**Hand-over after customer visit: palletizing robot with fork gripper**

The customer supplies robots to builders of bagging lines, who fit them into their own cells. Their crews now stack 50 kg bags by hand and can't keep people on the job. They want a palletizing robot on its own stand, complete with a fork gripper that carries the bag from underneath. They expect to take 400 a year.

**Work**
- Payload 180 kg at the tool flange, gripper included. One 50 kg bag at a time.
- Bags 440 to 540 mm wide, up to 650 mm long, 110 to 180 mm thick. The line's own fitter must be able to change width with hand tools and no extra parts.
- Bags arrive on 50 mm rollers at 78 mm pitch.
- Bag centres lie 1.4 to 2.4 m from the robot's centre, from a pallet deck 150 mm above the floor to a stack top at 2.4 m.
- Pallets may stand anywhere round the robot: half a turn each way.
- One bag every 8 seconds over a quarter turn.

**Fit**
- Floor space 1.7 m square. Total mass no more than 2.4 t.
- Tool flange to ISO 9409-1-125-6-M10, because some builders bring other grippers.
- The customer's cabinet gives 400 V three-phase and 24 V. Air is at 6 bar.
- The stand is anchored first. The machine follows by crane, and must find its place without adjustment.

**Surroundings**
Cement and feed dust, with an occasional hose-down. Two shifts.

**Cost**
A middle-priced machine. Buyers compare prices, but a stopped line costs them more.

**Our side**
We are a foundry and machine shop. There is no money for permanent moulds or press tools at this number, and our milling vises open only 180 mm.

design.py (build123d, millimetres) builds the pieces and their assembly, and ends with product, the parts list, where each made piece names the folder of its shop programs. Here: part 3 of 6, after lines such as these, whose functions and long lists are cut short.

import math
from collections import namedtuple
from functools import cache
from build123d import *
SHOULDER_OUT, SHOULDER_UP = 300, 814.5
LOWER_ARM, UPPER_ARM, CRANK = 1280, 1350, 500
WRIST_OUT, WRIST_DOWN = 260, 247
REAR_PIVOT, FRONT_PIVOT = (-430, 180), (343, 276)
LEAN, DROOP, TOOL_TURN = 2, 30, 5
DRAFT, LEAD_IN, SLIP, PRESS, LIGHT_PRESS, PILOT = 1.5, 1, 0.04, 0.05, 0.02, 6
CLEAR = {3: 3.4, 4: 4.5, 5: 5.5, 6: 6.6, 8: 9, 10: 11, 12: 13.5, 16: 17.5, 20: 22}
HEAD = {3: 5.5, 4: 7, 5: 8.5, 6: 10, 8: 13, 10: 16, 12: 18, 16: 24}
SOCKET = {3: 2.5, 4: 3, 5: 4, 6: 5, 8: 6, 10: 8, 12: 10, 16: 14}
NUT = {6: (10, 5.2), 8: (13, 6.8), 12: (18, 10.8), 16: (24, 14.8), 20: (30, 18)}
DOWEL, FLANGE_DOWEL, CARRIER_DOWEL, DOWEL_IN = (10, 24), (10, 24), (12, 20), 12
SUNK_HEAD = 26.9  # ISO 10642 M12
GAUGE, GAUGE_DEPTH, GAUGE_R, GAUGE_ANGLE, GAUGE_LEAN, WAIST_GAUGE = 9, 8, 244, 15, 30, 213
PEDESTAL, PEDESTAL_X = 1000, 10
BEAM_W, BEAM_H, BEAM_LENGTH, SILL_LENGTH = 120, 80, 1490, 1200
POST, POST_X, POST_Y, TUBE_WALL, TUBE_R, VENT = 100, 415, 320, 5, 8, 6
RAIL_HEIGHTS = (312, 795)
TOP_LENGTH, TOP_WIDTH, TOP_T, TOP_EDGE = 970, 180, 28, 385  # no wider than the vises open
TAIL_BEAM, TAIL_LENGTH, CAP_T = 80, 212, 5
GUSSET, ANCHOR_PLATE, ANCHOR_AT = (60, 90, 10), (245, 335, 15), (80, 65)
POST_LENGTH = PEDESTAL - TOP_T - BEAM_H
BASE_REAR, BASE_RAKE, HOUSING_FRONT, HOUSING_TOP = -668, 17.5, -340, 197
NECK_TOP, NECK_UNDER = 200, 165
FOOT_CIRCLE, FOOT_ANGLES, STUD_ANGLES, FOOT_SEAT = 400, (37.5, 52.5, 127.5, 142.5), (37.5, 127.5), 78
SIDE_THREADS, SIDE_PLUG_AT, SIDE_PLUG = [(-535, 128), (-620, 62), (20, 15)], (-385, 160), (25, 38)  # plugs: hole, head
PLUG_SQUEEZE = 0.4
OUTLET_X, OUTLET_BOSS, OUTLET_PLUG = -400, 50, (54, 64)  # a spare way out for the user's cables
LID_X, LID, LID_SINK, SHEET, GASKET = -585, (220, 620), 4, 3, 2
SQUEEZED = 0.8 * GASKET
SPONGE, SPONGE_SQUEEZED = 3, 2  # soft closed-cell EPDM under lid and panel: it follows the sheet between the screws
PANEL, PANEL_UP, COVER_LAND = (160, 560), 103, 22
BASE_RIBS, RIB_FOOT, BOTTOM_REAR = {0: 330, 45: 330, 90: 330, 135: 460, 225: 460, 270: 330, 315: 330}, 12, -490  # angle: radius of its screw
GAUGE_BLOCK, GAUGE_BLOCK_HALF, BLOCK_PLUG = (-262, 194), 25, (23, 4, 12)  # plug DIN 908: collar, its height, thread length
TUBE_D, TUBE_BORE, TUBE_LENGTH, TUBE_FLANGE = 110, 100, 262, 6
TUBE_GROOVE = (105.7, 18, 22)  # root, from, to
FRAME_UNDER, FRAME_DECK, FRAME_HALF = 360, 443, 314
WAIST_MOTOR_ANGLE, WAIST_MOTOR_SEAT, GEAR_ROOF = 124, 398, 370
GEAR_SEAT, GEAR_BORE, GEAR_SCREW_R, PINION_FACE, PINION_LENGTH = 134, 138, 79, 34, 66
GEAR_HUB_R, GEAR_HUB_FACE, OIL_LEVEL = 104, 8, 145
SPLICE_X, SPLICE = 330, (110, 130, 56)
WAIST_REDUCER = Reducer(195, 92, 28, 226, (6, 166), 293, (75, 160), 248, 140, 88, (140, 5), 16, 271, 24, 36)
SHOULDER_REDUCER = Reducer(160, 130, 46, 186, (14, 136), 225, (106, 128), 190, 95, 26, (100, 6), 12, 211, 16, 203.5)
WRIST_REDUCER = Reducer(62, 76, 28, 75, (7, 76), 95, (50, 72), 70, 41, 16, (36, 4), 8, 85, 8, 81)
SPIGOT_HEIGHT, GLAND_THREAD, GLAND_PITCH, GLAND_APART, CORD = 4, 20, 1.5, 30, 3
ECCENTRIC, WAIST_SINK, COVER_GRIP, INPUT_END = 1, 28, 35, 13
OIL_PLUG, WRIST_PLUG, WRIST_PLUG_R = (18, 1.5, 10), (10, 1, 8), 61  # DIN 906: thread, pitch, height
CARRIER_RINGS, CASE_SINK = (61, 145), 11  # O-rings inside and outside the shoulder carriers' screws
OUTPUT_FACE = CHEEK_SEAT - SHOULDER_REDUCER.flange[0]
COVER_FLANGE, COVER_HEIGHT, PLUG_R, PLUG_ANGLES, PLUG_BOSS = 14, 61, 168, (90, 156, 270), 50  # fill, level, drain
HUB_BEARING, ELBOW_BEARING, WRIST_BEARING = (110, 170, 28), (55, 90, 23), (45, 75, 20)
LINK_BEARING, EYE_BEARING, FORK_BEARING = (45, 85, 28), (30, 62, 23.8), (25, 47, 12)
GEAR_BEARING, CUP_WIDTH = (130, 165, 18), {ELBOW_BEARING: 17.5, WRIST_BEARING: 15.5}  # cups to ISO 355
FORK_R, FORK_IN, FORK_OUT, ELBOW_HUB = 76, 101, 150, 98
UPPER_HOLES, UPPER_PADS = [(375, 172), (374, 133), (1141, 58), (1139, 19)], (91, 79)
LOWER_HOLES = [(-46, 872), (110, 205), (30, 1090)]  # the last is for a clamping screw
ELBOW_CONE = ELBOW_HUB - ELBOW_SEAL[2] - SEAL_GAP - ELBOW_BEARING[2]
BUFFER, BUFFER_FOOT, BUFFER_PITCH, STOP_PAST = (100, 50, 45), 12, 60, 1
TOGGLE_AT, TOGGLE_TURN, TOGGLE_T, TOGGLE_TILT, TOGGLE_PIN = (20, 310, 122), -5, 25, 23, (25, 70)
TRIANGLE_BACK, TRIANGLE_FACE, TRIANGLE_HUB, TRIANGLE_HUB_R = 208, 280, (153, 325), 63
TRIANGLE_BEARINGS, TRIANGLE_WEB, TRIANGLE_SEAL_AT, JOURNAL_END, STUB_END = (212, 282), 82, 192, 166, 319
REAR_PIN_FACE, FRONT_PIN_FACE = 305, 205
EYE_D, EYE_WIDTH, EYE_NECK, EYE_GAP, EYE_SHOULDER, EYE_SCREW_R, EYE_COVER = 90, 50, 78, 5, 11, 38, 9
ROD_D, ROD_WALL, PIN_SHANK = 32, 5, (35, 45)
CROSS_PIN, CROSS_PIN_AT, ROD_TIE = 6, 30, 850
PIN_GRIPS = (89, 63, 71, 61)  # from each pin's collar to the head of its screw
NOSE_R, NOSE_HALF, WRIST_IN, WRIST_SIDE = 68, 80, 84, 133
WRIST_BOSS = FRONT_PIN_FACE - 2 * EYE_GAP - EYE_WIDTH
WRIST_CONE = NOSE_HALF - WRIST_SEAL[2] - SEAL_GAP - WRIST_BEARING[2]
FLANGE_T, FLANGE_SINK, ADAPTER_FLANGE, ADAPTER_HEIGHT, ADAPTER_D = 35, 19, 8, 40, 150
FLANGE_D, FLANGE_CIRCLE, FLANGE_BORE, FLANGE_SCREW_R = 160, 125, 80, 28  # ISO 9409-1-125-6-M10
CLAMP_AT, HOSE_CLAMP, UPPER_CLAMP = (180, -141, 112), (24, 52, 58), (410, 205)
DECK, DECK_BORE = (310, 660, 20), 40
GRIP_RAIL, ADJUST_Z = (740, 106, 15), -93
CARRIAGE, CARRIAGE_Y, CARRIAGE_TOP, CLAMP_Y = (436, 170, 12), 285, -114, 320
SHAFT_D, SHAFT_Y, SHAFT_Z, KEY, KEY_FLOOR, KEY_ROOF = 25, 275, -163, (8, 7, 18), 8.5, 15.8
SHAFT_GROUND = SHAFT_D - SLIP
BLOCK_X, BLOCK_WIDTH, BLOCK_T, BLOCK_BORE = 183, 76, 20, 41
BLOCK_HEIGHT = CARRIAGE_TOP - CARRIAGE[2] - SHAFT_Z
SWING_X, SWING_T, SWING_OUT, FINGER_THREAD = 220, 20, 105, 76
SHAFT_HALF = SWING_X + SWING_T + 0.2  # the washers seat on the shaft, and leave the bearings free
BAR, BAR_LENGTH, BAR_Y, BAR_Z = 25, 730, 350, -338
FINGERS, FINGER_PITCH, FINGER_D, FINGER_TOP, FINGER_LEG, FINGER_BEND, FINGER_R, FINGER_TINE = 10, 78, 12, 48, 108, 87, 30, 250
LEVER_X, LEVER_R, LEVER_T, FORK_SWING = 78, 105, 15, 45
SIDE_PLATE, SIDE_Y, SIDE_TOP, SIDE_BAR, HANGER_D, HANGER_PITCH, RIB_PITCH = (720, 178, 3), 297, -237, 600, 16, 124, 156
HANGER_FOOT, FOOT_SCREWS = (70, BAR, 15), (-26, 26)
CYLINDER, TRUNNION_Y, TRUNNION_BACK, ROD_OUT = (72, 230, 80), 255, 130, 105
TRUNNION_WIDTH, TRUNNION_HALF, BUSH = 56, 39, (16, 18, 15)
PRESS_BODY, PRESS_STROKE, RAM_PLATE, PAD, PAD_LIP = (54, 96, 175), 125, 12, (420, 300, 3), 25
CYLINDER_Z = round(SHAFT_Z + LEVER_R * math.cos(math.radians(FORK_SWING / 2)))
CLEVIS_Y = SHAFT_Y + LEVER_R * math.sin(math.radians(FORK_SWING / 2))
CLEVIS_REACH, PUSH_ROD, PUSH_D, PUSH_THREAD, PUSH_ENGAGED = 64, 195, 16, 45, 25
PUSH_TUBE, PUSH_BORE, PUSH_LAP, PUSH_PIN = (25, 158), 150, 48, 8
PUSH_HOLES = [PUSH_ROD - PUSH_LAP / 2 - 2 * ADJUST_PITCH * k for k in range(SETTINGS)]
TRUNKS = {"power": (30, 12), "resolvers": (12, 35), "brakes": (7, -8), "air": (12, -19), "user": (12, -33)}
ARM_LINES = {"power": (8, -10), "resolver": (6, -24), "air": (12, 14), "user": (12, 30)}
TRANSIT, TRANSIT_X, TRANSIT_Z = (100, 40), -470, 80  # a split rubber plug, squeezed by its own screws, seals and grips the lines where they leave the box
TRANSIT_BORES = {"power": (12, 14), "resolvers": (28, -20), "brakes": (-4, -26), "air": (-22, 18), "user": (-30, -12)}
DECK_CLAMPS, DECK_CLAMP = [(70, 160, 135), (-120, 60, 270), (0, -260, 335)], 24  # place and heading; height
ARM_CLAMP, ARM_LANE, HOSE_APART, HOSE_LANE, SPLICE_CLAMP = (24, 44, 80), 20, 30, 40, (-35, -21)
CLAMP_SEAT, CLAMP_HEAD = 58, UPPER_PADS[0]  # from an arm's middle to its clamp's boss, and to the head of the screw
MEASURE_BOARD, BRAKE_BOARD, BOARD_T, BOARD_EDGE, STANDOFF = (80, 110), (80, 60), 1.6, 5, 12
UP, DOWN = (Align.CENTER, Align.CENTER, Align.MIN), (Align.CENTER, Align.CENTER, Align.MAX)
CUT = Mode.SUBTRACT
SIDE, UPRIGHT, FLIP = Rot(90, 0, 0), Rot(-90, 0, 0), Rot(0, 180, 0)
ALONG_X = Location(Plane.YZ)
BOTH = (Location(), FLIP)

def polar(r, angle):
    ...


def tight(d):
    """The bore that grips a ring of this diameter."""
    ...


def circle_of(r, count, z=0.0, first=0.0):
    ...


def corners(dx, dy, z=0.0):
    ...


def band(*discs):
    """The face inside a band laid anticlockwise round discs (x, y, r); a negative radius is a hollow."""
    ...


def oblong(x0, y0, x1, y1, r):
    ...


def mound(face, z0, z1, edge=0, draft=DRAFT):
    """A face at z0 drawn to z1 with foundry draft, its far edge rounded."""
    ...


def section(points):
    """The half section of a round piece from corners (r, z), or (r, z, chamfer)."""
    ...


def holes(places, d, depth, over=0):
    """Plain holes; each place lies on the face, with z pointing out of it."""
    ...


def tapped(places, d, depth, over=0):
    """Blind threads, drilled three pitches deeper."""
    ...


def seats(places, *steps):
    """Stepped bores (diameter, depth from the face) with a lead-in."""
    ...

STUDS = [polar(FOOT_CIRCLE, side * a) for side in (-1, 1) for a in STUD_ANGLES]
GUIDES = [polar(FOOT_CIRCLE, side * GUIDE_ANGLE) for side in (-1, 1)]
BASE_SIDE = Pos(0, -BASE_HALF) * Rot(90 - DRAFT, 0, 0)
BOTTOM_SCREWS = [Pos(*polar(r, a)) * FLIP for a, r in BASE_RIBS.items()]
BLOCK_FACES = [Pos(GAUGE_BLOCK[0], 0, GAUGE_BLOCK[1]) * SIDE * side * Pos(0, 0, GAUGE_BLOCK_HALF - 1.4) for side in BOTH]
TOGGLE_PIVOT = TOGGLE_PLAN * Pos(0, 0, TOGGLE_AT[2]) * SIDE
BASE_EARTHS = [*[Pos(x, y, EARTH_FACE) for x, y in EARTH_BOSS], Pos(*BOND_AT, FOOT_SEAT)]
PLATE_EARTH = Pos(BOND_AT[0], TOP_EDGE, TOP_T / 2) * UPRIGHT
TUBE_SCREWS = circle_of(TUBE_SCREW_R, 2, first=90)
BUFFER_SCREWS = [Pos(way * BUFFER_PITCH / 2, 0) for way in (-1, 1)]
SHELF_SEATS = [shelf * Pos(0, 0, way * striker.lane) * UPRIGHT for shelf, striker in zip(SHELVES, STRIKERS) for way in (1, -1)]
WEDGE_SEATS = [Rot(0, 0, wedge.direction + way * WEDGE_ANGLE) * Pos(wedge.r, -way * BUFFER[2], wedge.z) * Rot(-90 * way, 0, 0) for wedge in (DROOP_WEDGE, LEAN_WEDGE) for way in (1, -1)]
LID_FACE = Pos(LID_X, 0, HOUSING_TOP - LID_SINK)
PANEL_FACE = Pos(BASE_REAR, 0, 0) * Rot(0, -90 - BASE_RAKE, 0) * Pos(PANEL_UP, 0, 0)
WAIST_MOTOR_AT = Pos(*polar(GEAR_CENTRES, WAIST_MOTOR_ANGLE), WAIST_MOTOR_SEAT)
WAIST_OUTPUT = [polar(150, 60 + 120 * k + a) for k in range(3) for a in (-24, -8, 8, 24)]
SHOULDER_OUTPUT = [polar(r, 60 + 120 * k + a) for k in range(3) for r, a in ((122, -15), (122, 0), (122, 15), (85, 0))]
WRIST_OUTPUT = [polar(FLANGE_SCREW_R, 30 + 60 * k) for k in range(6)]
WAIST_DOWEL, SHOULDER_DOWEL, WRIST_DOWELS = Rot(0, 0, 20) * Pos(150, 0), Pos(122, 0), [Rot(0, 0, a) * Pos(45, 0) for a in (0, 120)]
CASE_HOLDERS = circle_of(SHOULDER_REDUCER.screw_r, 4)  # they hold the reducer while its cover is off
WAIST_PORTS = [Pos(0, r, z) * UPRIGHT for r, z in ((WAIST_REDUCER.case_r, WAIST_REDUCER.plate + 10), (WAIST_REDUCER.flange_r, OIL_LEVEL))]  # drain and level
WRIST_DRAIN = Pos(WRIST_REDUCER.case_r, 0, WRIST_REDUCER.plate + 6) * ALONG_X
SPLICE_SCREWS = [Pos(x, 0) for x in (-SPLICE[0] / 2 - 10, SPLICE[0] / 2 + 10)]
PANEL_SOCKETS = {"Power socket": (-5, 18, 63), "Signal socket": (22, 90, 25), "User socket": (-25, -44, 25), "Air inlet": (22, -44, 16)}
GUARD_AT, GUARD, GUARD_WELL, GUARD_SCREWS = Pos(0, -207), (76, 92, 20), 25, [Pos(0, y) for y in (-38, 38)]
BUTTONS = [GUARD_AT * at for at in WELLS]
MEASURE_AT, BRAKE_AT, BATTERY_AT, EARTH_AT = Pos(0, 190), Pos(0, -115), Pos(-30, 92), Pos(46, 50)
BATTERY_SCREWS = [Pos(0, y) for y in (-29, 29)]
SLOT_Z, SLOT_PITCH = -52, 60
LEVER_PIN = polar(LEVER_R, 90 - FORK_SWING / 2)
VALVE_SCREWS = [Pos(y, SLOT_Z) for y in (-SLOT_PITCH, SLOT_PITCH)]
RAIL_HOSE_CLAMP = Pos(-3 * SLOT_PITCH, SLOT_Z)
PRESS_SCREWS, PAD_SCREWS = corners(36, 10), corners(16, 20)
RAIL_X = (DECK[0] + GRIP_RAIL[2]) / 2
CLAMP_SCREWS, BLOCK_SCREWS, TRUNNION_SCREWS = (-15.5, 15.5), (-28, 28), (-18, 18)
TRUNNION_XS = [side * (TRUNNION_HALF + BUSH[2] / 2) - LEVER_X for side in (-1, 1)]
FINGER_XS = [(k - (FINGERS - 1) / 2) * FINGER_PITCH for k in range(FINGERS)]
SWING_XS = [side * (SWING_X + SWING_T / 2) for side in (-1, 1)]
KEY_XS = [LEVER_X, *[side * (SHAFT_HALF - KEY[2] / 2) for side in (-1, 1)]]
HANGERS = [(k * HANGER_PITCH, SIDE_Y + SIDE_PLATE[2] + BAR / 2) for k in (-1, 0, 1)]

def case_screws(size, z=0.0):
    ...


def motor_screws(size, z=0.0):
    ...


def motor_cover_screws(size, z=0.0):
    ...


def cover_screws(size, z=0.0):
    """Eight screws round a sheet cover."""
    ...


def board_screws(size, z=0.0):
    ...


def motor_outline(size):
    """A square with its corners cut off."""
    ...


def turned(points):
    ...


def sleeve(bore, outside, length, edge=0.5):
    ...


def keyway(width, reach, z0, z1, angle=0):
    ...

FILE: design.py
@cache
def make_carriage():
    length, width, t = CARRIAGE
    with BuildPart() as plate:
        with BuildSketch():
            with Locations((0, CARRIAGE_Y)):
                RectangleRounded(length, width, 5)
            with Locations((LEVER_X, SHAFT_Y)):
                RectangleRounded(LEVER_T + 9, 120, 4, mode=CUT)
        extrude(amount=-t)
        holes([Pos(side * RAIL_X + x, CLAMP_Y) for side in (-1, 1) for x in CLAMP_SCREWS], CLEAR[8], t)
        holes([Pos(side * (BLOCK_X + BLOCK_T / 2), SHAFT_Y + y) for side in (-1, 1) for y in BLOCK_SCREWS], CLEAR[8], t)
        holes([Pos(x, TRUNNION_Y + y) for x in TRUNNION_XS for y in TRUNNION_SCREWS], CLEAR[6], t)
        holes([Pos(x, y) for x, y in HANGERS], CLEAR[HANGER_D], t)
    return plate.part


def pillow_block(width, height, r, thickness):
    """A bearing block whose foot lies at y = height."""
    with BuildPart() as block:
        extrude(band((0, 0, r), (width / 2 - 2, height - 2, 2), (2 - width / 2, height - 2, 2)), thickness)
    return block.part


@cache
def make_bearing_block():
    with BuildPart() as block:
        add(pillow_block(BLOCK_WIDTH, BLOCK_HEIGHT, 32, BLOCK_T))
        seats([Pos(0, 0, BLOCK_T)], (tight(FORK_BEARING[1]), FORK_BEARING[2]), (BLOCK_BORE, BLOCK_T))
        tapped([Pos(x, BLOCK_HEIGHT, BLOCK_T / 2) * UPRIGHT for x in BLOCK_SCREWS], 8, 15)
    return block.part


@cache
def make_trunnion_block():
    height = CYLINDER_Z - CARRIAGE_TOP
    with BuildPart() as block:
        add(pillow_block(TRUNNION_WIDTH, height, 17, BUSH[2]))
        holes([FLIP], *BUSH[1:])
        tapped([Pos(x, height, BUSH[2] / 2) * UPRIGHT for x in TRUNNION_SCREWS], 6, 15)
    return block.part


@cache
def make_fork_shaft():
    with BuildPart() as shaft:
        with Locations(ALONG_X):
            Cylinder(SHAFT_GROUND / 2, 2 * SHAFT_HALF)
        with BuildSketch(Plane.XY.offset(KEY_FLOOR)):
            with Locations(*[(x, 0) for x in KEY_XS]):
                SlotCenterToCenter(KEY[2], KEY[0])  # DIN 6885
        extrude(amount=KEY[1], mode=CUT)
        tapped([Rot(0, 0, turn) * Pos(SHAFT_HALF, 0) * ALONG_X for turn in (0, 180)], 10, 20)
    return shaft.part


@cache
def make_shaft_spacer():
    return sleeve(SHAFT_D + 0.2, SHAFT_D + 6, SWING_X - BLOCK_X - BLOCK_T, 0.3)


def swing_arm_blank():
    x, y = BAR_Y - SHAFT_Y, BAR_Z - SHAFT_Z
    with BuildPart() as arm:
        extrude(band((0, 0, 24), (34, -76, -30), (80, y - 18, 5), (100, y - 18, 5), (100, y + 44, 5), (104, y + 66, -12), (56, -46, 36)), SWING_T)
        with Locations((x - 1, y, 0)):
            Box(BAR + 2, BAR + 0.6, SWING_T, align=UP, mode=CUT)
    return arm.part


@cache
def make_swing_arm():
    with BuildPart() as arm:
        add(swing_arm_blank())
        holes([FLIP], SHAFT_D, SWING_T)
        keyway(KEY[0], KEY_ROOF, 0, SWING_T, 90)
        holes([Pos(SWING_OUT, BAR_Z - SHAFT_Z, SWING_T / 2) * ALONG_X], CLEAR[8], 20)
    return arm.part


def fork_lever_blank():
    with BuildPart() as lever:
        extrude(band((0, 0, 23), (*LEVER_PIN, 16)), LEVER_T)
    return lever.part


@cache
def make_fork_lever():
    with BuildPart() as lever:
        add(fork_lever_blank())
        holes([FLIP], SHAFT_D, LEVER_T)
        keyway(KEY[0], KEY_ROOF, 0, LEVER_T, 90)
        holes([Pos(*LEVER_PIN) * FLIP], *BUSH[1:])
        holes([Pos(0, -23, LEVER_T / 2) * SIDE], 6, 16)
    return lever.part


@cache
def make_finger_bar():
    with BuildPart() as bar:
        Box(BAR_LENGTH, BAR, BAR)
        holes([Pos(x, 0, BAR / 2) for x in FINGER_XS], FINGER_D + 0.5, BAR)
        holes([Pos(x, BAR / 2) * UPRIGHT for x in SWING_XS], 8, BAR)
    return bar.part


@cache
def make_finger():
    knee = Vector(-FINGER_R, -FINGER_LEG) + Vector(polar(FINGER_R, -FINGER_BEND))
    tip = knee + Vector(polar(FINGER_TINE, -90 - FINGER_BEND))
    with BuildPart() as finger:
        with BuildLine(Plane.YZ):
            Line((0, 0), (0, -FINGER_LEG))
            RadiusArc((0, -FINGER_LEG), (knee.X, knee.Y), FINGER_R)
            Line((knee.X, knee.Y), (tip.X, tip.Y))
        with BuildSketch():
            Circle(FINGER_D / 2)
        sweep()
        chamfer([e for f in finger.faces().filter_by(GeomType.PLANE) for e in f.edges()], 1)
    return finger.part


@cache
def make_push_rod():
    """It slides in the push tube, with a cross hole for each width of the fork."""
    r = (PUSH_D - SLIP) / 2
    with BuildPart() as rod:
        revolve(section([(0, 0), (r, 0, 1), (r, PUSH_ROD, 1), (0, PUSH_ROD)]), Axis.Z)
        holes([Pos(r, 0, z) * ALONG_X for z in PUSH_HOLES], PUSH_PIN, PUSH_D, 1)
    return rod.part

def push_tube_blank():
    (d, length), r = PUSH_TUBE, PUSH_D / 2
    return turned([(0, 0), (d / 2, 0, 1), (d / 2, length, 1), (r, length), (r, length + PUSH_THREAD, 1.5), (0, length + PUSH_THREAD)])


@cache
def make_push_tube():
    with BuildPart() as tube:
        add(push_tube_blank())
        holes([FLIP], PUSH_D, PUSH_BORE)
        holes([Pos(PUSH_TUBE[0] / 2, 0, PUSH_LAP / 2) * ALONG_X], PUSH_PIN, PUSH_TUBE[0] + 1, 1)
    return tube.part


@cache
def make_side_plate():
    length, height, t = SIDE_PLATE
    with BuildPart() as plate:
        with BuildSketch() as outline:
            with Locations((0, -BAR)):
                Rectangle(length, height - BAR, align=(Align.CENTER, Align.MAX))
            Rectangle(SIDE_BAR, BAR, align=(Align.CENTER, Align.MAX))
            with Locations((0, -height - 3)), GridLocations(FINGER_PITCH, 1, FINGERS - 1, 1):
                Circle(30, mode=CUT)  # clear of the conveyor's rollers
            fillet(outline.vertices(), 3)
        extrude(amount=t)
    return plate.part


@cache
def make_side_bar():
    with BuildPart() as bar:
        Box(SIDE_BAR, BAR, BAR)
        tapped([Pos(x + dx, 0, BAR / 2) for x, _ in HANGERS for dx in FOOT_SCREWS], 6, 17)
    return bar.part


@cache
def make_hanger_foot():
    with BuildPart() as foot:
        Box(*HANGER_FOOT)
        holes([Pos(0, 0, HANGER_FOOT[2] / 2)], HANGER_D, HANGER_FOOT[2])
        holes([Pos(x, 0, HANGER_FOOT[2] / 2) for x in FOOT_SCREWS], CLEAR[6], HANGER_FOOT[2])
    return foot.part


@cache
def make_side_rib():
    with BuildPart() as rib:
        with BuildSketch():
            Polygon((0, 0), (0, -110), (5, -110), (BAR, -5), (BAR, 0), align=None)
        extrude(amount=SHEET)
    return rib.part


@cache
def make_press_pad():
    length, width, t = PAD
    with BuildPart() as pad:
        with BuildSketch(Plane.YZ):
            RectangleRounded(width, 2 * PAD_LIP, 2 * t + 1, align=(Align.CENTER, Align.MIN))
            with Locations((0, t)):
                RectangleRounded(width - 2 * t, 2 * PAD_LIP, t + 1, align=(Align.CENTER, Align.MIN), mode=CUT)
            Rectangle(width, 2 * PAD_LIP, mode=Mode.INTERSECT)
        extrude(amount=length / 2, both=True)
        holes([at * FLIP for at in PAD_SCREWS], CLEAR[6], t)
    return pad.part


# ---------------------------------------------------------------- bought drives

def reducer_layout(size):
    """Bore of the case, radius of the bearing seats, bearing width, underside of the hold plate, disc thickness."""
    hold = round(0.82 * size.length)
    return round((size.carrier_r + size.case_r) / 2), round(0.92 * size.carrier_r), round(0.14 * size.length), hold, (hold - size.plate - 3) / 2


def reducer_pillars(size, play=0):
    r, outer = 0.085 * size.carrier_r + play, 0.76 * size.carrier_r
    inner = max(0.54 * size.carrier_r, size.input_r + 0.2 * size.carrier_r)
    return [band((*polar(inner, a), r), (*polar(outer, a - 15), r), (*polar(outer, a), r), (*polar(outer, a + 15), r)) for a in (60, 180, 300)]


def ring_groove(r, z):
    revolve(section([(r - 2, z - 2.4), (r + 2, z - 2.4), (r + 2, z + 2.4), (r - 2, z + 2.4)]), Axis.Z, mode=CUT)


@cache
def make_reducer_case(size):
    bore, _, _, hold, _ = reducer_layout(size)
    ring, mouth = size.carrier_r + 2, max(bore, size.spigot_r - 7)
    outside = [(size.case_r, size.case[0], 2), (size.case_r, size.flange[0]), (size.flange_r, size.flange[0], 1), (size.flange_r, size.flange[1], 1), (size.spigot_r - SLIP, size.flange[1]),
               (size.spigot_r - SLIP, size.case[1], 0.5)]
    if size is SHOULDER_REDUCER:
        outside[1:2] = [(size.case_r, size.flange[0] - 20), (size.spigot_r - SLIP, size.flange[0] - 20, LEAD_IN), (size.spigot_r - SLIP, size.flange[0])]
    with BuildPart() as case:
        revolve(section([(bore, size.case[0]), *outside, (bore, size.case[1]), (bore, hold), (ring, hold), (ring, size.plate), (bore, size.plate)]), Axis.Z)
        with Locations(*circle_of(ring, 40, size.plate)):
            Cylinder(0.03 * size.carrier_r, hold - size.plate, align=UP)
        ring_groove(size.spigot_r + 6, size.flange[1])
        holes(case_screws(size, size.flange[1]), CLEAR[size.screw], size.flange[1] - size.flange[0])
        if size is WAIST_REDUCER:
            holes([Pos(0, 0, size.case[1])], 2 * mouth, size.case[1] - size.length)
            holes([at * FLIP for at in case_screws(size, size.flange[0])], 26, WAIST_SINK)
            holes([Rot(0, 0, 360 * k / size.screws) * Pos(size.flange_r, 0, 117) * ALONG_X for k in range(size.screws)], 12, 20)  # for movable stops
            with Locations(*circle_of(size.flange_r + 55, size.screws, size.flange[0], 180 / size.screws)):
                Cylinder(60, size.flange[1] - size.flange[0], align=UP, mode=CUT)
            holes(WAIST_PORTS, OIL_PLUG[0], 60, 1)
            holes([Pos(-size.case_r, 0, WAIST_GAUGE - NECK_TOP) * Rot(0, -90, 0)], GAUGE, GAUGE_DEPTH, 1)
        elif size is SHOULDER_REDUCER:
            holders = [Pos(0, 0, size.flange[1]) * at for at in CASE_HOLDERS]
            holes(holders, HEAD[10] + 2, CASE_SINK)
            holes(holders, CLEAR[10], size.flange[1] - size.flange[0])
        else:
            holes([WRIST_DRAIN], WRIST_PLUG[0], 15, 1)
            holes([Rot(0, 0, 90) * WRIST_DRAIN], GAUGE, GAUGE_DEPTH, 1)
    return case.part


@cache
def make_reducer_carrier(size):
    _, seat, width, hold, _ = reducer_layout(size)
    pilot, height = size.pilot[0] / 2 - SLIP, size.pilot[1]
    with BuildPart() as carrier:
        revolve(section([(0, -height), (pilot, -height, 0.5), (pilot, 0), (size.carrier_r, 0, 1), (size.carrier_r, size.plate - width), (seat, size.plate - width), (seat, size.plate), (0, size.plate)]), Axis.Z)
        extrude([Pos(0, 0, size.plate) * pillar for pillar in reducer_pillars(size)], hold - size.plate)
        revolve(section([(0, hold), (seat, hold), (seat, hold + width), (size.carrier_r, hold + width), (size.carrier_r, size.length), (0, size.length)]), Axis.Z)
        holes(circle_of(size.crank_r, 3, size.length), 0.22 * size.carrier_r, size.length - size.plate + 4)
        holes([Pos(0, 0, size.length)], 2 * size.input_r + 0.2, size.length - size.plate)
        if size is WAIST_REDUCER:
            r, floor = GEAR_BEARING[1] / 2, size.length - GEAR_BEARING[2]
            revolve(section([(r - 4, floor - 4), (r + 4, floor - 4), (r + 4, hold), (r + 8, hold), (r + 8, size.length), (r, size.length), (r, floor), (r - 4, floor)]), Axis.Z)
            holes([WAIST_DOWEL * FLIP], CARRIER_DOWEL[0], CARRIER_DOWEL[1] - DOWEL_IN + 2)
            holes([Pos(0, 0, size.plate)], TUBE_D + 0.5, size.plate + height)
            holes([Pos(x, y) * FLIP for x, y in WAIST_OUTPUT], 16, 27)
        elif size is SHOULDER_REDUCER:
            holes([Pos(x, y) * FLIP for x, y in SHOULDER_OUTPUT], CLEAR[16], size.length)
            holes([SHOULDER_DOWEL * FLIP], CARRIER_DOWEL[0], CARRIER_DOWEL[1] - DOWEL_IN + 2)
            for r in CARRIER_RINGS:
                ring_groove(r, 0)
        else:
            holes([Pos(x, y) * FLIP for x, y in WRIST_OUTPUT], 10, 22)
            holes([at * FLIP for at in WRIST_DOWELS], FLANGE_DOWEL[0], FLANGE_DOWEL[1] - DOWEL_IN + 2)
    return carrier.part


@cache
def make_cycloid_disc(size):
    r = 0.97 * size.carrier_r + 1.5 - ECCENTRIC
    with BuildPart() as cycloid:
        with BuildSketch():
            Circle(r)
            with PolarLocations(1.03 * r, 39):
                Circle(0.06 * r, mode=CUT)
            with PolarLocations(size.crank_r, 3):
                Circle(0.15 * size.carrier_r, mode=CUT)
            Circle(size.input_r + 2, mode=CUT)
            add(reducer_pillars(size, 2 * ECCENTRIC), mode=CUT)
        extrude(amount=reducer_layout(size)[4])
    return cycloid.part


def disc_places(size):
    return [Pos(way * ECCENTRIC, 0, size.plate + 1 + k * (reducer_layout(size)[4] + 1)) for k, way in enumerate((1, -1))]


@cache
def make_eccentric_shaft(size):
    with BuildPart() as shaft:
        r, gear, top = 0.11 * size.carrier_r, size.crank_r - size.input_r - 0.5, round(1.11 * size.length) + 2
        revolve(section([(0, size.plate - 4), (r, size.plate - 4), (r, size.length + 2), (gear, size.length + 2), (gear, top), (0, top)]), Axis.Z)
        with Locations(*disc_places(size)):
            Cylinder(0.15 * size.carrier_r, reducer_layout(size)[4], align=UP)
    return shaft.part


@cache
def make_main_bearing(size):
    bore, seat, width, _, _ = reducer_layout(size)
    return sleeve(2 * seat + 0.1, 2 * bore, width - 0.05)


@cache
def make_reducer_seal(size):
    return make_lip_seal((2 * size.carrier_r, 2 * reducer_layout(size)[0], round(0.08 * size.length)), 0)


@cache
def make_input_gear(size, motor):
    """It sits on the motor's shaft; z = 0 at the motor's flange."""
    with BuildPart() as gear:
        with Locations((0, 0, -SPIGOT_HEIGHT - 1)):
            Cylinder(size.input_r, motor.shaft_length + INPUT_END - SPIGOT_HEIGHT - 1, align=DOWN)
        seats([Pos(0, 0, -SPIGOT_HEIGHT - 1)], (motor.shaft, motor.shaft_length - SPIGOT_HEIGHT - 1))
        keyway(motor.key[0], motor.shaft / 2 + motor.key[1] + 0.3, -motor.shaft_length, 0)
        holes([Location()], CLEAR[motor.screw], motor.shaft_length + INPUT_END)
    return gear.part


@cache
def make_input_sleeve():
    """It runs between two ball bearings, one in the reducer's carrier and one in the frame."""
    r, seat, collar, outside, width = TUBE_D / 2 + 3, GEAR_BEARING[0] / 2, GEAR_BORE / 2, WAIST_REDUCER.input_r, GEAR_BEARING[2]
    low, high = WAIST_REDUCER.length, FRAME_UNDER + GEAR_HUB_FACE - NECK_TOP - 0.2
    with BuildPart() as gear:
        revolve(section([(r, low - width), (seat, low - width, LEAD_IN), (seat, low), (collar, low), (collar, low + 1.5), (outside, low + 1.5), (outside, GEAR_SEAT), (collar, GEAR_SEAT),
                         (collar, high, 0.5), (seat, high), (seat, high + width, LEAD_IN), (r, high + width)]), Axis.Z)
        holes(circle_of(GEAR_SCREW_R, 6, GEAR_SEAT), 8, 18)
    return gear.part


def motor_layout(size):
    """Stator radius and span, where the rear bearing and the brake begin, and the bearings' size."""
    stations = [round(f * size.length) for f in (0.13, 0.59, 0.62, 0.71)]
    return round(0.4 * size.square), *stations, (size.shaft + 5, 2 * size.shaft + 10, round(0.07 * size.length))


@cache
def make_motor_housing(size):
    r, start, _, rear, brake, bearing = motor_layout(size)
    with BuildPart() as housing:
        with BuildSketch():
            RectangleRounded(size.square, size.square, size.square / 12)
        extrude(amount=size.flange)
        extrude(motor_outline(size), size.length)
        revolve(section([(0, -SPIGOT_HEIGHT), (size.spigot / 2 - SLIP, -SPIGOT_HEIGHT, 0.5), (size.spigot / 2 - SLIP, 0), (0, 0)]), Axis.Z)
        neck, seat = bearing[0] / 2 + 1, bearing[1] / 2
        revolve(section([(0, -SPIGOT_HEIGHT), (neck, -SPIGOT_HEIGHT), (neck, 2), (seat, 2), (seat, start - 5), (r, start - 5), (r, rear), (seat, rear), (seat, rear + bearing[2]), (neck, rear + bearing[2]),
                         (neck, brake), (r, brake), (r, size.length), (0, size.length)]), Axis.Z, mode=CUT)
        ring_groove(size.spigot / 2 + 4, 0)
        holes(motor_screws(size, size.length), HEAD[size.screw] + 6, size.length - size.flange)
        holes(motor_screws(size, size.flange), CLEAR[size.screw], size.flange)
        holes(motor_cover_screws(size, size.length), 5, 14)
    return housing.part


@cache
def make_stator(size):
    r, start, end, *_ = motor_layout(size)
    with BuildPart() as stator:
        with BuildSketch(Plane.XY.offset(start)):
            Circle(r)
            Circle(0.6 * r, mode=CUT)
            with PolarLocations(0.77 * r, 12):
                Rectangle(0.24 * r, 0.2 * r, mode=CUT)
        extrude(amount=end - start)
    return stator.part


@cache
def make_rotor(size):
    r, start, end, _, _, bearing = motor_layout(size)
    tip, journal, magnets, tail = -size.shaft_length, bearing[0] / 2 - 0.03, 0.6 * r - 0.8, size.length - 2
    with BuildPart() as rotor:
        revolve(section([(0, tip), (size.shaft / 2, tip, LEAD_IN), (size.shaft / 2, -SPIGOT_HEIGHT - 1), (journal, -SPIGOT_HEIGHT - 1), (journal, start), (magnets, start), (magnets, end), (journal, end),
                         (journal, tail), (0, tail)]), Axis.Z)
        with BuildSketch(Plane.YZ):
            with Locations((0, (tip - SPIGOT_HEIGHT) / 2)):
                SlotOverall(size.shaft_length - 14, size.key[0], rotation=90)
        extrude(amount=size.shaft / 2 + size.key[1])
        holes([Pos(0, 0, tip) * FLIP], size.screw, 2 * size.screw + 2)
    return rotor.part


@cache
def make_motor_bearing(size):
    return sleeve(*motor_layout(size)[5])


@cache
def make_brake(size):
    r, *_, bearing = motor_layout(size)
    return sleeve(bearing[0] + 0.5, 1.8 * r, round(0.17 * size.length), 1)


@cache
def make_resolver(size):
    bearing = motor_layout(size)[5]
    return sleeve(bearing[0] + 0.5, bearing[1], round(0.1 * size.length))


@cache
def make_cylinder_barrel():
    d, length, stroke = CYLINDER
    back, front, r = -TRUNNION_BACK, length - TRUNNION_BACK, d / 2
    with BuildPart() as barrel:
        revolve(section([(0, back), (r, back, 1.5), (r, back + 40), (r - 2, back + 40), (r - 2, front - 40), (r, front - 40), (r, front, 1.5), (11.05, front), (11.05, front - 30), (31.5, front - 30),
                         (31.5, front - 60 - stroke), (0, front - 60 - stroke)]), Axis.Z)
        with Locations(*[side * Pos(r - 4, 0) * ALONG_X for side in BOTH]):
            Cylinder(13, TRUNNION_HALF - r + 3.8, align=UP)
            Cylinder((BUSH[0] - 0.1) / 2, TRUNNION_HALF - r + 4 + BUSH[2], align=UP)
        holes([at * FLIP for at in circle_of(26, 4, back, 45)], 8, 12)
    return barrel.part


@cache
def make_cylinder_piston():
    front = CYLINDER[1] - TRUNNION_BACK
    tip = front + ROD_OUT
    return turned([(0, front - 60), (31.45, front - 60), (31.45, front - 30), (11, front - 30), (11, tip), (8, tip), (8, tip - 32), (0, tip - 32)])


@cache
def make_press_cylinder():
    width, length, height = PRESS_BODY
    with BuildPart() as body:
        with BuildSketch():
            RectangleRounded(width, length, 4)
        extrude(amount=-height)
        Box(88, 36, 10, align=DOWN)
        holes(PRESS_SCREWS, CLEAR[6], 10)
        holes([Pos(0, y) for y in (-33, 33)], 16.1, height)
        holes([Pos(0, 0, -12)], 32, PRESS_STROKE + 18)
        holes([Pos(0, 0, -20)], 12.1, height)
    return body.part


@cache
def make_press_ram():
    width, length, height = PRESS_BODY
    with BuildPart() as ram:
        with BuildSketch(Plane.XY.offset(-height - 2)):
            RectangleRounded(width, length, 4)
        extrude(amount=-RAM_PLATE)
        with Locations(*[(0, y, -height - 2) for y in (-33, 33)]):
            Cylinder(8, height - 2, align=UP)
        with Locations((0, 0, -12)):
            Cylinder(15.95, 18, align=DOWN)
            Cylinder(6, height - 10, align=DOWN)
        holes([at * Pos(0, 0, -height - 2) for at in PAD_SCREWS], 6, RAM_PLATE)
    return ram.part


# ---------------------------------------------------------------- other bought parts

@cache
def make_bearing_ring(size, outer, taper=0):
    """One ring, with its share of the rollers; a tapered one is widest at its far end."""
    bore, outside, width = size
    r0, r1 = [bore / 2 + 0.21 * (outside - bore) + way * taper for way in (-1, 1)]
    if size is FORK_BEARING:
        track = [(16, 0), (16, width)]
    elif taper:
        track = [(r0, 0), (r1, width)]
    else:
        track = [(r0, 0), (r0, 4), (r0 + 3, 4), (r0 + 3, width - 4), (r0, width - 4), (r0, width)]
    if outer and taper:
        track[1] = (r0 + (r1 - r0) * CUP_WIDTH[size] / width, CUP_WIDTH[size])
    if outer:
        return turned([(outside / 2, track[-1][1], 0.3), (outside / 2, 0, 0.3), *[(r + 0.03, z) for r, z in track]])
    return turned([(bore / 2, width, 0.6), (bore / 2, 0, 0.6), *track])


@cache
def make_lip_seal(size, allowance=0.25):
    """Its rubber jacket has the press allowance of DIN 3760."""
    r, outside, width = size[0] / 2, (size[1] + allowance) / 2, size[2]
    return turned([(r, 0), (r + 1.5, 0), (r + 2, width - 2), (outside - 1.5, width - 2), (outside - 1.5, 0), (outside, 0, 0.5), (outside, width), (r + 0.5, width), (r, 1)])


@cache
def make_o_ring(r):
    with BuildPart() as ring:
        Torus(r, CORD / 2)
    return ring.part


@cache
def make_slotted_nut(size):
    d, _, outside, height = size
    with BuildPart() as nut:
        revolve(section([(d / 2, 0), (outside / 2 - 4, 0), (outside / 2, 2), (outside / 2, height), (d / 2, height)]), Axis.Z)
        with PolarLocations(outside / 2, 4):
            Box(5, 6, height, align=UP, mode=CUT)
    return nut.part


def hexagon(flats, z0, z1, mode=Mode.ADD):
    extrude(Face(Wire.make_polygon([(*polar(flats / math.sqrt(3), 60 * k), z0) for k in range(6)])), z1 - z0, mode=mode)


@cache
def make_cap_screw(d, length):
    with BuildPart() as screw:
        revolve(section([(0, -length), (d / 2, -length, min(0.6, 0.12 * d)), (d / 2, 0), (HEAD[d] / 2, 0), (HEAD[d] / 2, d, 0.1 * d), (0, d)]), Axis.Z)
        hexagon(SOCKET[d], 0.45 * d, d, CUT)
    return screw.part


@cache
def make_button_screw(d, length):
    r, height = {5: 4.75, 6: 5.25}[d], 0.55 * d
    with BuildPart() as screw:
        revolve(section([(0, -length), (d / 2, -length, 0.6), (d / 2, 0), (r, 0), (r, 0.15 * height), (0.85 * r, 0.55 * height), (0.48 * r, height), (0, height)]), Axis.Z)
        hexagon(SOCKET[d] - 1, 0.4 * height, height, CUT)
    return screw.part


@cache
def make_sunk_screw(d, length):
    with BuildPart() as screw:
        revolve(section([(0, -length), (d / 2, -length, 0.6), (d / 2, (d - SUNK_HEAD) / 2), (SUNK_HEAD / 2, 0), (0, 0)]), Axis.Z)
        hexagon(SOCKET[d] - 2, -0.36 * d, 0, CUT)
    return screw.part


@cache
def make_set_screw(d, length):
    with BuildPart() as screw:
        revolve(section([(0, -length), (d / 2, -length, 0.6), (d / 2, 0, 0.3), (0, 0)]), Axis.Z)
        hexagon(d / 2, -0.4 * length, 0, CUT)
    return screw.part


@cache
def make_stud(d, length):
    return turned([(0, -length), (d / 2, -length, 0.6), (d / 2, 0, 0.6), (0, 0)])


@cache
def make_nut(d, flats=0, height=0):
    flats, height = (flats, height) if flats else NUT[d]
    with BuildPart() as nut:
        hexagon(flats, 0, height)
        r, edge = 0.58 * flats, min(0.06 * flats, height / 4)
        revolve(section([(d / 2, 0), (flats / 2 - 0.1, 0), (r, edge), (r, height - edge), (flats / 2 - 0.1, height), (d / 2, height)]), Axis.Z, mode=Mode.INTERSECT)
    return nut.part


@cache
def make_washer(bore, outside, thickness):
    return turned([(bore / 2, 0), (outside / 2, 0), (outside / 2, thickness), (bore / 2, thickness)])


@cache
def make_key():
    with BuildPart() as key:
        Box(KEY[2], *KEY[:2], align=UP)
    return key.part


@cache
def make_dowel(d, length):
    r = d / 2 + 0.006
    return turned([(0, 0), (r, 0, d / 10), (r, length, d / 10), (0, length)])


@cache
def make_shoulder_screw():
    """ISO 7379."""
    r, grip = (PUSH_PIN - SLIP) / 2, PUSH_TUBE[0]
    with BuildPart() as screw:
        revolve(section([(0, -grip - 11), (3, -grip - 11, 0.6), (3, -grip), (r, -grip), (r, 0), (6.5, 0), (6.5, 5.5, 0.5), (0, 5.5)]), Axis.Z)
        hexagon(4, 2.2, 5.5, CUT)
    return screw.part


@cache
def make_blanking_plug(d, head):
    r = (d + PLUG_SQUEEZE) / 2
    return turned([(0, 0), (r - 1.5, 0), (r - 1.5, -10), (r, -10, 0.8), (r, 0), (head / 2, 0), (head / 2, 2.5, 1), (0, 2.5)])


@cache
def make_drain_valve():
    """With its dust cap and the cap's strap."""
    d, _, length = OIL_PLUG
    with BuildPart() as valve:
        revolve(section([(0, -length), (d / 2, -length, 0.6), (d / 2, 7), (17, 7), (17, 26, 3), (0, 26)]), Axis.Z)
        hexagon(24, 0, 7)
        extrude(Pos(0, 0, 8) * (band((0, 0, 14), (-6, -58, 9)) - band((0, 0, 10), (-6, -58, 5))), 1.5, dir=(0, 0, 1))
    return valve.part


@cache
def make_centring_plug():
    r, big = (DECK_BORE - SLIP) / 2, (FLANGE_BORE - SLIP) / 2
    return turned([(0, -12), (r, -12, LEAD_IN), (r, 0), (big, 0), (big, 7.5, LEAD_IN), (0, 7.5)])


@cache
def make_buffer():
    """A block bonded to a steel foot, on which its screws bear."""
    with BuildPart() as block:
        Box(*BUFFER, align=UP)
        chamfer(block.edges().group_by(Axis.Z)[-1], 2)
        holes([Pos(0, 0, BUFFER[2]) * at for at in BUFFER_SCREWS], HEAD[6] + 2, BUFFER[2] - BUFFER_FOOT)
        holes([at * FLIP for at in BUFFER_SCREWS], CLEAR[6], BUFFER_FOOT)
    return block.part


@cache
def make_spring_pin():
    with BuildPart() as pin:
        add(sleeve(0.6 * CROSS_PIN, CROSS_PIN + PRESS, ROD_D, 0.3))
        keyway(0.8, CROSS_PIN, 0, ROD_D)
    return pin.part


@cache
def make_grease_nipple():
    with BuildPart() as nipple:
        revolve(section([(0, -5.5), (3, -5.5, 0.6), (3, 3), (2.3, 4.5), (2.3, 6), (3.25, 7), (3.25, 8), (2, 10), (0, 10)]), Axis.Z)
        hexagon(7, 0, 3)
    return nipple.part


@cache
def make_block_plug():
    r, (collar, height, length) = OIL_PLUG[0] / 2, BLOCK_PLUG
    with BuildPart() as plug:
        revolve(section([(0, -length), (r, -length, 0.6), (r, 0), (collar / 2, 0), (collar / 2, height, 0.5), (0, height)]), Axis.Z)
        hexagon(8, height - 7.5, height, CUT)
    return plug.part


@cache
def make_gland():
    with BuildPart() as gland:
        revolve(section([(0, -8), (GLAND_THREAD / 2, -8), (GLAND_THREAD / 2, 0), (11, 0), (11, 18, 3), (0, 18)]), Axis.Z)
        hexagon(24, 0, 11)
        holes([Pos(0, 0, 18)], 13, 26)
    return gland.part


@cache
def make_panel_socket(d, height, mouth):
    """A round socket, bulkhead or button for a hole of d; z = 0 on the panel's face."""
    r = d / 2
    return turned([(0, -24), (r, -24, 1), (r, 0), (r + 4, 0), (r + 4, 3), (r - 1, 3), (r - 1, height, 0.5), (r - 3, height), (r - 3, height - mouth), (0, height - mouth)])


@cache
def make_battery():
    with BuildPart() as pack:
        Box(18, 68, 5, align=UP)
        Box(18, 50, 20, align=UP)
        holes([at * FLIP for at in BATTERY_SCREWS], CLEAR[3], 5)
    return pack.part


@cache
def make_splice_box():
    with BuildPart() as box:
        add(mound(oblong(-SPLICE[0] / 2, -SPLICE[1] / 2, SPLICE[0] / 2, SPLICE[1] / 2, 10), 0, SPLICE[2], 4))
        Box(SPLICE[0] + 38, 30, 5, align=UP)
        holes([at * FLIP for at in SPLICE_SCREWS], CLEAR[6], 5)
        holes([Pos(*SPLICE_CLAMP, SPLICE[2])], 8, 14)
    return box.part


@cache
def make_hose_clamp(height, lane):
    with BuildPart() as clamp:
        Box(*HOSE_CLAMP[:2], height, align=UP)
        fillet(clamp.edges().filter_by(Axis.Z), 3)
        holes([FLIP], CLEAR[8], height)
        holes([Pos(HOSE_CLAMP[0] / 2, side * HOSE_APART / 2, lane) * ALONG_X for side in (-1, 1)], ARM_LINES["air"][0], HOSE_CLAMP[0])
    return clamp.part


@cache
def make_cable_transit():
    r, half = (TRANSIT[0] + PLUG_SQUEEZE) / 2, TRANSIT[1] / 2
    with BuildPart() as transit:
        revolve(section([(0, -half), (r, -half, LEAD_IN), (r, half, LEAD_IN), (0, half)]), Axis.Z)
        for line, (d, _) in TRUNKS.items():
            holes([Pos(*TRANSIT_BORES[line], half)], d, TRANSIT[1])
    return transit.part


@cache
def make_arm_clamp():
    length, height, width = ARM_CLAMP
    with BuildPart() as clamp:
        with Locations((0, height / 2 - 10)):
            Box(*ARM_CLAMP)
        Box(length, 20, CLAMP_SEAT, align=DOWN)
        seats([Pos(0, 0, -CLAMP_SEAT) * FLIP], (10, 22))
        for d, lane in ARM_LINES.values():
            holes([Pos(length / 2, ARM_LANE, lane) * ALONG_X], d, length)
    return clamp.part


@cache
def make_valve_block():
    with BuildPart() as block:
        with Locations((0, SLOT_Z, 0)):
            Box(140, 64, 20, align=UP)
            with GridLocations(30, 1, 3, 1):
                Box(26, 68, 44, align=UP)
        holes([at * FLIP for at in VALVE_SCREWS], CLEAR[5], 20)
    return block.part


@cache
def make_clevis():
    """DIN 71752 G16x32; its pin lies along x at the origin."""
    with BuildPart() as clevis:
        with BuildSketch(Plane.YZ):
            with Locations((0, -12)):
                RectangleRounded(32, 62, 8)
        extrude(amount=16, both=True)
        Cylinder(13, CLEVIS_REACH, align=DOWN)
        Box(16, 32, 64, mode=CUT)
        holes([Pos(16, 0) * ALONG_X], BUSH[0], 32)
        holes([Pos(0, 0, -CLEVIS_REACH) * FLIP], 16, 32)
    return clevis.part


@cache
def make_clevis_pin():
    r = (BUSH[0] - 0.06) / 2
    return turned([(0, -22), (r, -22, 1), (r, -17.5), (6, -17.5), (6, -16.15), (r, -16.15), (r, 16), (11, 16), (11, 20, 1), (0, 20)])


@cache
def make_clevis_clip():
    with BuildPart() as clip:
        add(make_washer(12, 23, 1.3))
        keyway(10.4, 12, 0, 1.3, 90)
    return clip.part


# ---------------------------------------------------------------- where the copies stand

STAND = Pos(PEDESTAL_X, 0, 0)
BASE = Pos(0, 0, PEDESTAL)
SHOULDER = BASE * SIDE * Pos(SHOULDER_OUT, SHOULDER_UP)
LOWER = SHOULDER * Rot(0, 0, -LEAN)
CRANK_AT = SHOULDER * Rot(0, 0, -DROOP)
ELBOW = SHOULDER * Pos(*polar(LOWER_ARM, 90 - LEAN))
EARS, UPPER = ELBOW * Rot(0, 0, -LEAN), ELBOW * Rot(0, 0, -DROOP)
WRIST = ELBOW * Pos(*polar(UPPER_ARM, -DROOP))
LINK = SHOULDER * Pos(*polar(-CRANK, -DROOP)) * Rot(0, 0, -LEAN)
LINK_ENDS = {"crank": CRANK_AT * Pos(-CRANK, 0), "upper arm": UPPER * Pos(-CRANK, 0)}
WAIST = BASE * Pos(0, 0, NECK_TOP)
GEAR_AT = WAIST * Rot(0, 0, WAIST_MOTOR_ANGLE)
SHOULDER_CASES = [SHOULDER * side * Pos(0, 0, OUTPUT_FACE) for side in (FLIP, Location())]
SHOULDER_CARRIERS = {"lower arm": LOWER * FLIP * Pos(0, 0, OUTPUT_FACE), "crank": CRANK_AT * Pos(0, 0, OUTPUT_FACE)}
COVERS = [at * Pos(0, 0, SHOULDER_REDUCER.flange[1]) for at in SHOULDER_CASES]
MOTORS = [BASE * WAIST_MOTOR_AT * Rot(0, 0, 90)] + [at * Pos(0, 0, COVER_HEIGHT) for at in COVERS]
WAIST_ROTOR = BASE * WAIST_MOTOR_AT * Rot(0, 0, WAIST_MOTOR_ANGLE)
PINION_AT = WAIST_ROTOR * Pos(0, 0, -SPIGOT_HEIGHT - 1 - PINION_LENGTH)
WRIST_CASE = WRIST * UPRIGHT * Pos(WRIST_OUT, 0, FLANGE_T - WRIST_DOWN)
ADAPTER = WRIST_CASE * Pos(0, 0, WRIST_REDUCER.flange[1])
WRIST_MOTOR_AT = ADAPTER * Pos(0, 0, ADAPTER_HEIGHT) * Rot(0, 0, 90)
WRIST_CARRIER = WRIST_CASE * Rot(0, 0, TOOL_TURN)
TOOL = WRIST_CARRIER * Pos(0, 0, -FLANGE_T)
FRAME_TOP = BASE * Pos(0, 0, FRAME_DECK - 1)
PANEL_AT = BASE * PANEL_FACE * Pos(0, 0, SPONGE_SQUEEZED)
PANEL_OUT = PANEL_AT * Pos(0, 0, SHEET)
BOARDS = [(PANEL_OUT * at * FLIP, size) for at, size in ((MEASURE_AT, MEASURE_BOARD), (BRAKE_AT, BRAKE_BOARD))]
ROD_PINS = [SHOULDER * Pos(*REAR_PIVOT, REAR_PIN_FACE), ELBOW * Pos(*REAR_PIVOT, REAR_PIN_FACE), ELBOW * Pos(*FRONT_PIVOT, FRONT_PIN_FACE) * FLIP, WRIST * Pos(*FRONT_PIVOT, WRIST_BOSS)]
PIN_SCREWS = [pin * FLIP * Pos(0, 0, grip) for pin, grip in zip(ROD_PINS, PIN_GRIPS)]
EYES = [pin * Pos(0, 0, EYE_GAP) * Rot(0, 0, a) for pin, a in zip(ROD_PINS, (90 - LEAN, 270 - LEAN, 180 + DROOP, 180 - DROOP))]
HALVES = {"far": TOOL, "near": TOOL * Rot(0, 0, 180)}
OPPOSITE = {"far": "near", "near": "far"}
SHAFT_AT, BAR_AT = Pos(0, SHAFT_Y, SHAFT_Z), Pos(0, BAR_Y, BAR_Z)
SHAFT_ENDS = [SHAFT_AT * Rot(0, 0, turn) * ALONG_X for turn in (0, 180)]
CYLINDER_AT = Pos(-LEVER_X, TRUNNION_Y, CYLINDER_Z) * SIDE
CLEVIS_AT = Pos(LEVER_X, CLEVIS_Y, CYLINDER_Z) * UPRIGHT
TRUNNIONS = [Pos(x - BUSH[2] / 2, TRUNNION_Y, CYLINDER_Z) * ALONG_X * Rot(0, 0, 180) for x in TRUNNION_XS]
RAIL_AT = Pos(DECK[0] / 2, 0) * ALONG_X
VALVES_AT = TOOL * RAIL_AT * Pos(0, 0, GRIP_RAIL[2])
PRESS_AT = TOOL * Pos(0, 0, -DECK[2])
PAD_AT = PRESS_AT * Pos(0, 0, -PRESS_BODY[2] - 2 - RAM_PLATE - PAD[2])
POST_FEET = [STAND * Pos(x, y, BEAM_H) for y in (-POST_Y, POST_Y) for x in (-POST_X, 0, POST_X)]
FLOOR_BEAMS = [STAND * Pos(side * (SILL_LENGTH + BEAM_W) / 2, 0, BEAM_H / 2) * SIDE for side in (-1, 1)]
TAIL_BEAMS = [STAND * Pos(-POST_X - (POST + TAIL_LENGTH) / 2, y, PEDESTAL - 1 - TAIL_BEAM / 2) * ALONG_X for y in (-POST_Y, POST_Y)]
ANCHOR_CORNER = Pos(SILL_LENGTH / 2, POST_Y + BEAM_W / 2, ANCHOR_PLATE[2] / 2) * FLIP
ANCHORS = [STAND * at for at in corners(SILL_LENGTH / 2 - ANCHOR_AT[0], POST_Y + BEAM_W / 2 + ANCHOR_AT[1], ANCHOR_PLATE[2])]
FEET = [BASE * Pos(x, y, FOOT_SEAT) for x, y in STUDS]
HEAD_GUSSETS = [(1, 0), (2, 0), (2, 180), (3, 180), (4, 0), (5, 0), (5, 180), (6, 180)]  # post, and the way that the gusset points
EARTHS = [BASE * at for at in (*BASE_EARTHS, Pos(0, 0, -TOP_T) * PLATE_EARTH)]
TUBE_EARTHS = [BASE * Pos(0, 0, NECK_UNDER) * at * FLIP for at in TUBE_SCREWS]
TRANSIT_AT = BASE * Pos(TRANSIT_X, 0, TRANSIT_Z)
BUFFERS = {"lower arm": [LOWER * seat for seat in SHELF_SEATS], "frame": [SHOULDER * seat for seat in WEDGE_SEATS]}

ON_DECK = [TOOL * Pos(x, y) * Rot(0, 0, turn) for x, y, turn in DECK_CLAMPS]


def on(frames, *within, z=0.0):
    """Each of the places within, raised by z, in each of the frames."""
    return [frame * Pos(0, 0, z) * at for frame in (frames if isinstance(frames, list) else [frames]) for at in within or [Location()]]


def by_body(frames, *within, z=0.0):
    return {body: on(frame, *within, z=z) for body, frame in frames.items()}


def halves(body, *within):
    """The same places in both halves of the gripper; {} in the body's name stands for the half."""
    found = {}
    for half, frame in HALVES.items():
        found.setdefault(body.format(half, other=OPPOSITE[half]), []).extend(on(frame, *within))
    return found


def both_sides(frame, z, flipped=False):
    return [frame * side * Pos(0, 0, z) * BOTH[flipped] for side in BOTH]


def main_bearing_places(size):
    _, _, width, hold, _ = reducer_layout(size)
    return [Pos(0, 0, size.plate - width + 0.05), Pos(0, 0, hold)]


def motor_bearing_places(size):
    return [Pos(0, 0, 2), Pos(0, 0, motor_layout(size)[3])]


def cover_seat(size):
    return size.length + SQUEEZED


def brake_end(size):
    return motor_layout(size)[4] + round(0.17 * size.length)


PIN_BODIES = {"frame": ROD_PINS[0], "triangle": ROD_PINS[1:3], "wrist": ROD_PINS[3]}
EYE_BODIES = {"lower rod": EYES[:2], "upper rod": EYES[2:]}
ELBOW_RINGS = both_sides(ELBOW, ELBOW_CONE)
TRIANGLE_RINGS = [ELBOW * Pos(0, 0, TRIANGLE_BEARINGS[0] + ELBOW_BEARING[2]) * FLIP, ELBOW * Pos(0, 0, TRIANGLE_BEARINGS[1])]
WRIST_RINGS = both_sides(WRIST, WRIST_CONE)
FAR_BOSS = WRIST * FLIP * Pos(0, 0, WRIST_BOSS)
GEAR_RINGS = [WAIST * Pos(0, 0, WAIST_REDUCER.length - GEAR_BEARING[2]), BASE * Pos(0, 0, FRAME_UNDER + GEAR_HUB_FACE)]
TIE_ENDS = [ELBOW * Pos(0, 0, STUB_END), ELBOW * FLIP * Pos(0, 0, JOURNAL_END)]
CAP_AT, ELBOW_COVER_AT = ELBOW * Pos(0, 0, TRIANGLE_HUB[1]), EARS * FLIP * Pos(0, 0, FORK_OUT)
BRACKET_AT = WRIST * Pos(0, 0, -WRIST_SIDE - SHEET)
HOSE_CLAMPS = {"wrist": [WRIST * Pos(CLAMP_AT) * SIDE, BRACKET_AT * Pos(*UPPER_CLAMP, SHEET)], "frame": FRAME_TOP * Pos(SPLICE_X, 0) * Pos(*SPLICE_CLAMP, SPLICE[2]),
               "tool": VALVES_AT * RAIL_HOSE_CLAMP}
ARM_CLAMPS = {"lower arm": LOWER * Pos(LOWER_HOLES[1]) * Rot(0, 0, 90), "upper arm": UPPER * Pos(UPPER_HOLES[1])}
PISTON_TIP = CYLINDER[1] - TRUNNION_BACK + ROD_OUT
PUSH_ROD_AT = CYLINDER_AT * Pos(0, 0, PISTON_TIP - PUSH_ENGAGED)
PUSH_PIN_AT = PUSH_ROD_AT * Pos(0, 0, PUSH_HOLES[0]) * ALONG_X

# Each piece: the bodies that carry its copies, and their places
PLACES = {
    "Floor beam": {"base": FLOOR_BEAMS},
    "Beam cap": {"base": [at for frame in FLOOR_BEAMS for at in both_sides(frame, BEAM_LENGTH / 2)]},
    "Sill": {"base": [STAND * Pos(0, y, BEAM_H / 2) * ALONG_X for y in (-POST_Y, POST_Y)]},
    "Anchor plate": {"base": on(STAND, *[turn * ANCHOR_CORNER for turn in (Rot(0, 0, 180), FLIP, Rot(180, 0, 0), Location())], z=ANCHOR_PLATE[2] / 2)},
    "Post": {"base": on(POST_FEET, Rot(0, 0, 180), z=POST_LENGTH / 2)},
    "Gusset": {"base": on(POST_FEET, *[Rot(0, 0, turn) * Pos(POST / 2, GUSSET[2] / 2) * SIDE for turn in (0, 180)])
               + [POST_FEET[post - 1] * Rot(0, 0, turn) * Pos(POST / 2, -GUSSET[2] / 2, POST_LENGTH) * UPRIGHT for post, turn in HEAD_GUSSETS]},
    "Side rail": {"base": [STAND * Pos(x, y, z) * ALONG_X for z in RAIL_HEIGHTS for y in (-POST_Y, POST_Y) for x in (-POST_X / 2, POST_X / 2)]},
    "Cross rail": {"base": [STAND * Pos(x, 0, z) * SIDE for z in RAIL_HEIGHTS for x in (-POST_X, 0, POST_X)]},
    "Top plate": {"base": on(BASE, z=-TOP_T)},
    "Near top plate": {"base": on(BASE, z=-TOP_T)},
    "Guide pin": {"base": [BASE * Pos(GUIDES[0])]},
    "Diamond pin": {"base": [BASE * Pos(GUIDES[1])]},
    "Tail beam": {"base": TAIL_BEAMS},
    "Tail cap": {"base": on(TAIL_BEAMS, FLIP, z=-TAIL_LENGTH / 2)},
    "Anchor": {"base": on(ANCHORS, z=60 - ANCHOR_PLATE[2])},  # only what stands above the floor
    "Base stud": {"base": on(FEET, z=60)},
    "Washer M20": {"base": ANCHORS + FEET, "lower arm": TIE_ENDS},
    "Nut M20": by_body({"base": ANCHORS + FEET, "lower arm": TIE_ENDS}, z=3),
    "Base": {"base": [BASE]},
    "Side plug": {"base": [BASE * BASE_SIDE * Pos(SIDE_PLUG_AT)]},
    "Outlet plug": {"base": [BASE * Pos(OUTLET_X, 0, HOUSING_TOP)]},
    "Block plug": {"base": on(BASE, *BLOCK_FACES)},
    "Stop lever": {"stop lever": on(BASE * TOGGLE_PIVOT, Rot(0, 0, -TOGGLE_TILT), z=-TOGGLE_T / 2)},
    "Stop pin": {"base": on(BASE * TOGGLE_PIVOT, z=-TOGGLE_PIN[1] / 2)},
    "Lid gasket": {"base": [BASE * LID_FACE]},
    "Lid": {"base": on(BASE * LID_FACE, z=SPONGE_SQUEEZED)},
    "Panel gasket": {"base": [BASE * PANEL_FACE]},
    "Connector panel": {"base": [PANEL_AT]},
    "Bottom plate": {"base": on(BASE, z=RIB_FOOT - SHEET)},
    "Bottom screw": {"base": on(BASE, *BOTTOM_SCREWS, z=RIB_FOOT - SHEET)},
    "Cable transit": {"base": [TRANSIT_AT * ALONG_X]},
    "Arm clamp": by_body(ARM_CLAMPS),
    "Arm clamp screw": by_body(ARM_CLAMPS, FLIP, z=-CLAMP_HEAD),
    "Earth screw": {"base": [PANEL_OUT * EARTH_AT] + on(EARTHS, z=1.7)},
    "Earth lug": {"base": [PANEL_AT * EARTH_AT * FLIP] + EARTHS},
    "Earth washer": {"base": on([PANEL_AT * EARTH_AT * FLIP] + EARTHS, z=1) + TUBE_EARTHS},
    "Earth nut": {"base": on(PANEL_AT * EARTH_AT * FLIP, z=1.7)},
    "Cover screw": {"base": on(BASE * LID_FACE, *cover_screws(LID, SPONGE_SQUEEZED + SHEET)) + on(PANEL_OUT, *cover_screws(PANEL))},
    "Standoff": {"base": [frame * at for frame, size in BOARDS for at in board_screws(size)]},
    "Measurement board": {"base": on(BOARDS[0][0], z=STANDOFF)},
    "Brake board": {"base": on(BOARDS[1][0], z=STANDOFF)},
    "Board screw": {"base": [frame * at for frame, size in BOARDS for at in board_screws(size, STANDOFF + BOARD_T)] + on(PANEL_AT * BATTERY_AT * FLIP, *BATTERY_SCREWS, z=5)},
    "Battery": {"base": [PANEL_AT * BATTERY_AT * FLIP]},
    "Power socket": {"base": [PANEL_OUT * Pos(*PANEL_SOCKETS["Power socket"][:2])]},
    "Signal socket": {"base": [PANEL_OUT * Pos(*PANEL_SOCKETS["Signal socket"][:2])]},
    "User socket": {"base": [PANEL_OUT * Pos(*PANEL_SOCKETS["User socket"][:2])]},
    "Air inlet": {"base": [PANEL_OUT * Pos(*PANEL_SOCKETS["Air inlet"][:2])]},
    "Brake button": {"base": on(PANEL_OUT, *BUTTONS)},
    "Button guard": {"base": [PANEL_OUT * GUARD_AT]},
    "Guard screw": {"base": on(PANEL_OUT * GUARD_AT, *GUARD_SCREWS, z=GUARD[2])},
    "Panel nut M63": {"base": [PANEL_AT * Pos(*PANEL_SOCKETS["Power socket"][:2]) * FLIP]},
    "Panel nut M25": {"base": [PANEL_AT * Pos(*PANEL_SOCKETS[name][:2]) * FLIP for name in ("Signal socket", "User socket")]},
    "Panel nut M16": {"base": on(on(PANEL_AT, Pos(*PANEL_SOCKETS["Air inlet"][:2]), *BUTTONS), FLIP)},
    "Cable tube": {"base": on(WAIST, z=-WAIST_REDUCER.pilot[1] - TUBE_FLANGE)},
    "Tube screw": {"base": on(TUBE_EARTHS, z=0.7)},
    "Tube O-ring": {"base": on(WAIST, z=sum(TUBE_GROOVE[1:]) / 2 - WAIST_REDUCER.pilot[1] - TUBE_FLANGE)},
    "Waist carrier": {"base": [WAIST]},
    "Waist case": {"frame": [WAIST]},
    "Waist disc": {"base": on(WAIST, *disc_places(WAIST_REDUCER))},
    "Waist eccentric": {"base": on(WAIST, *circle_of(WAIST_REDUCER.crank_r, 3))},
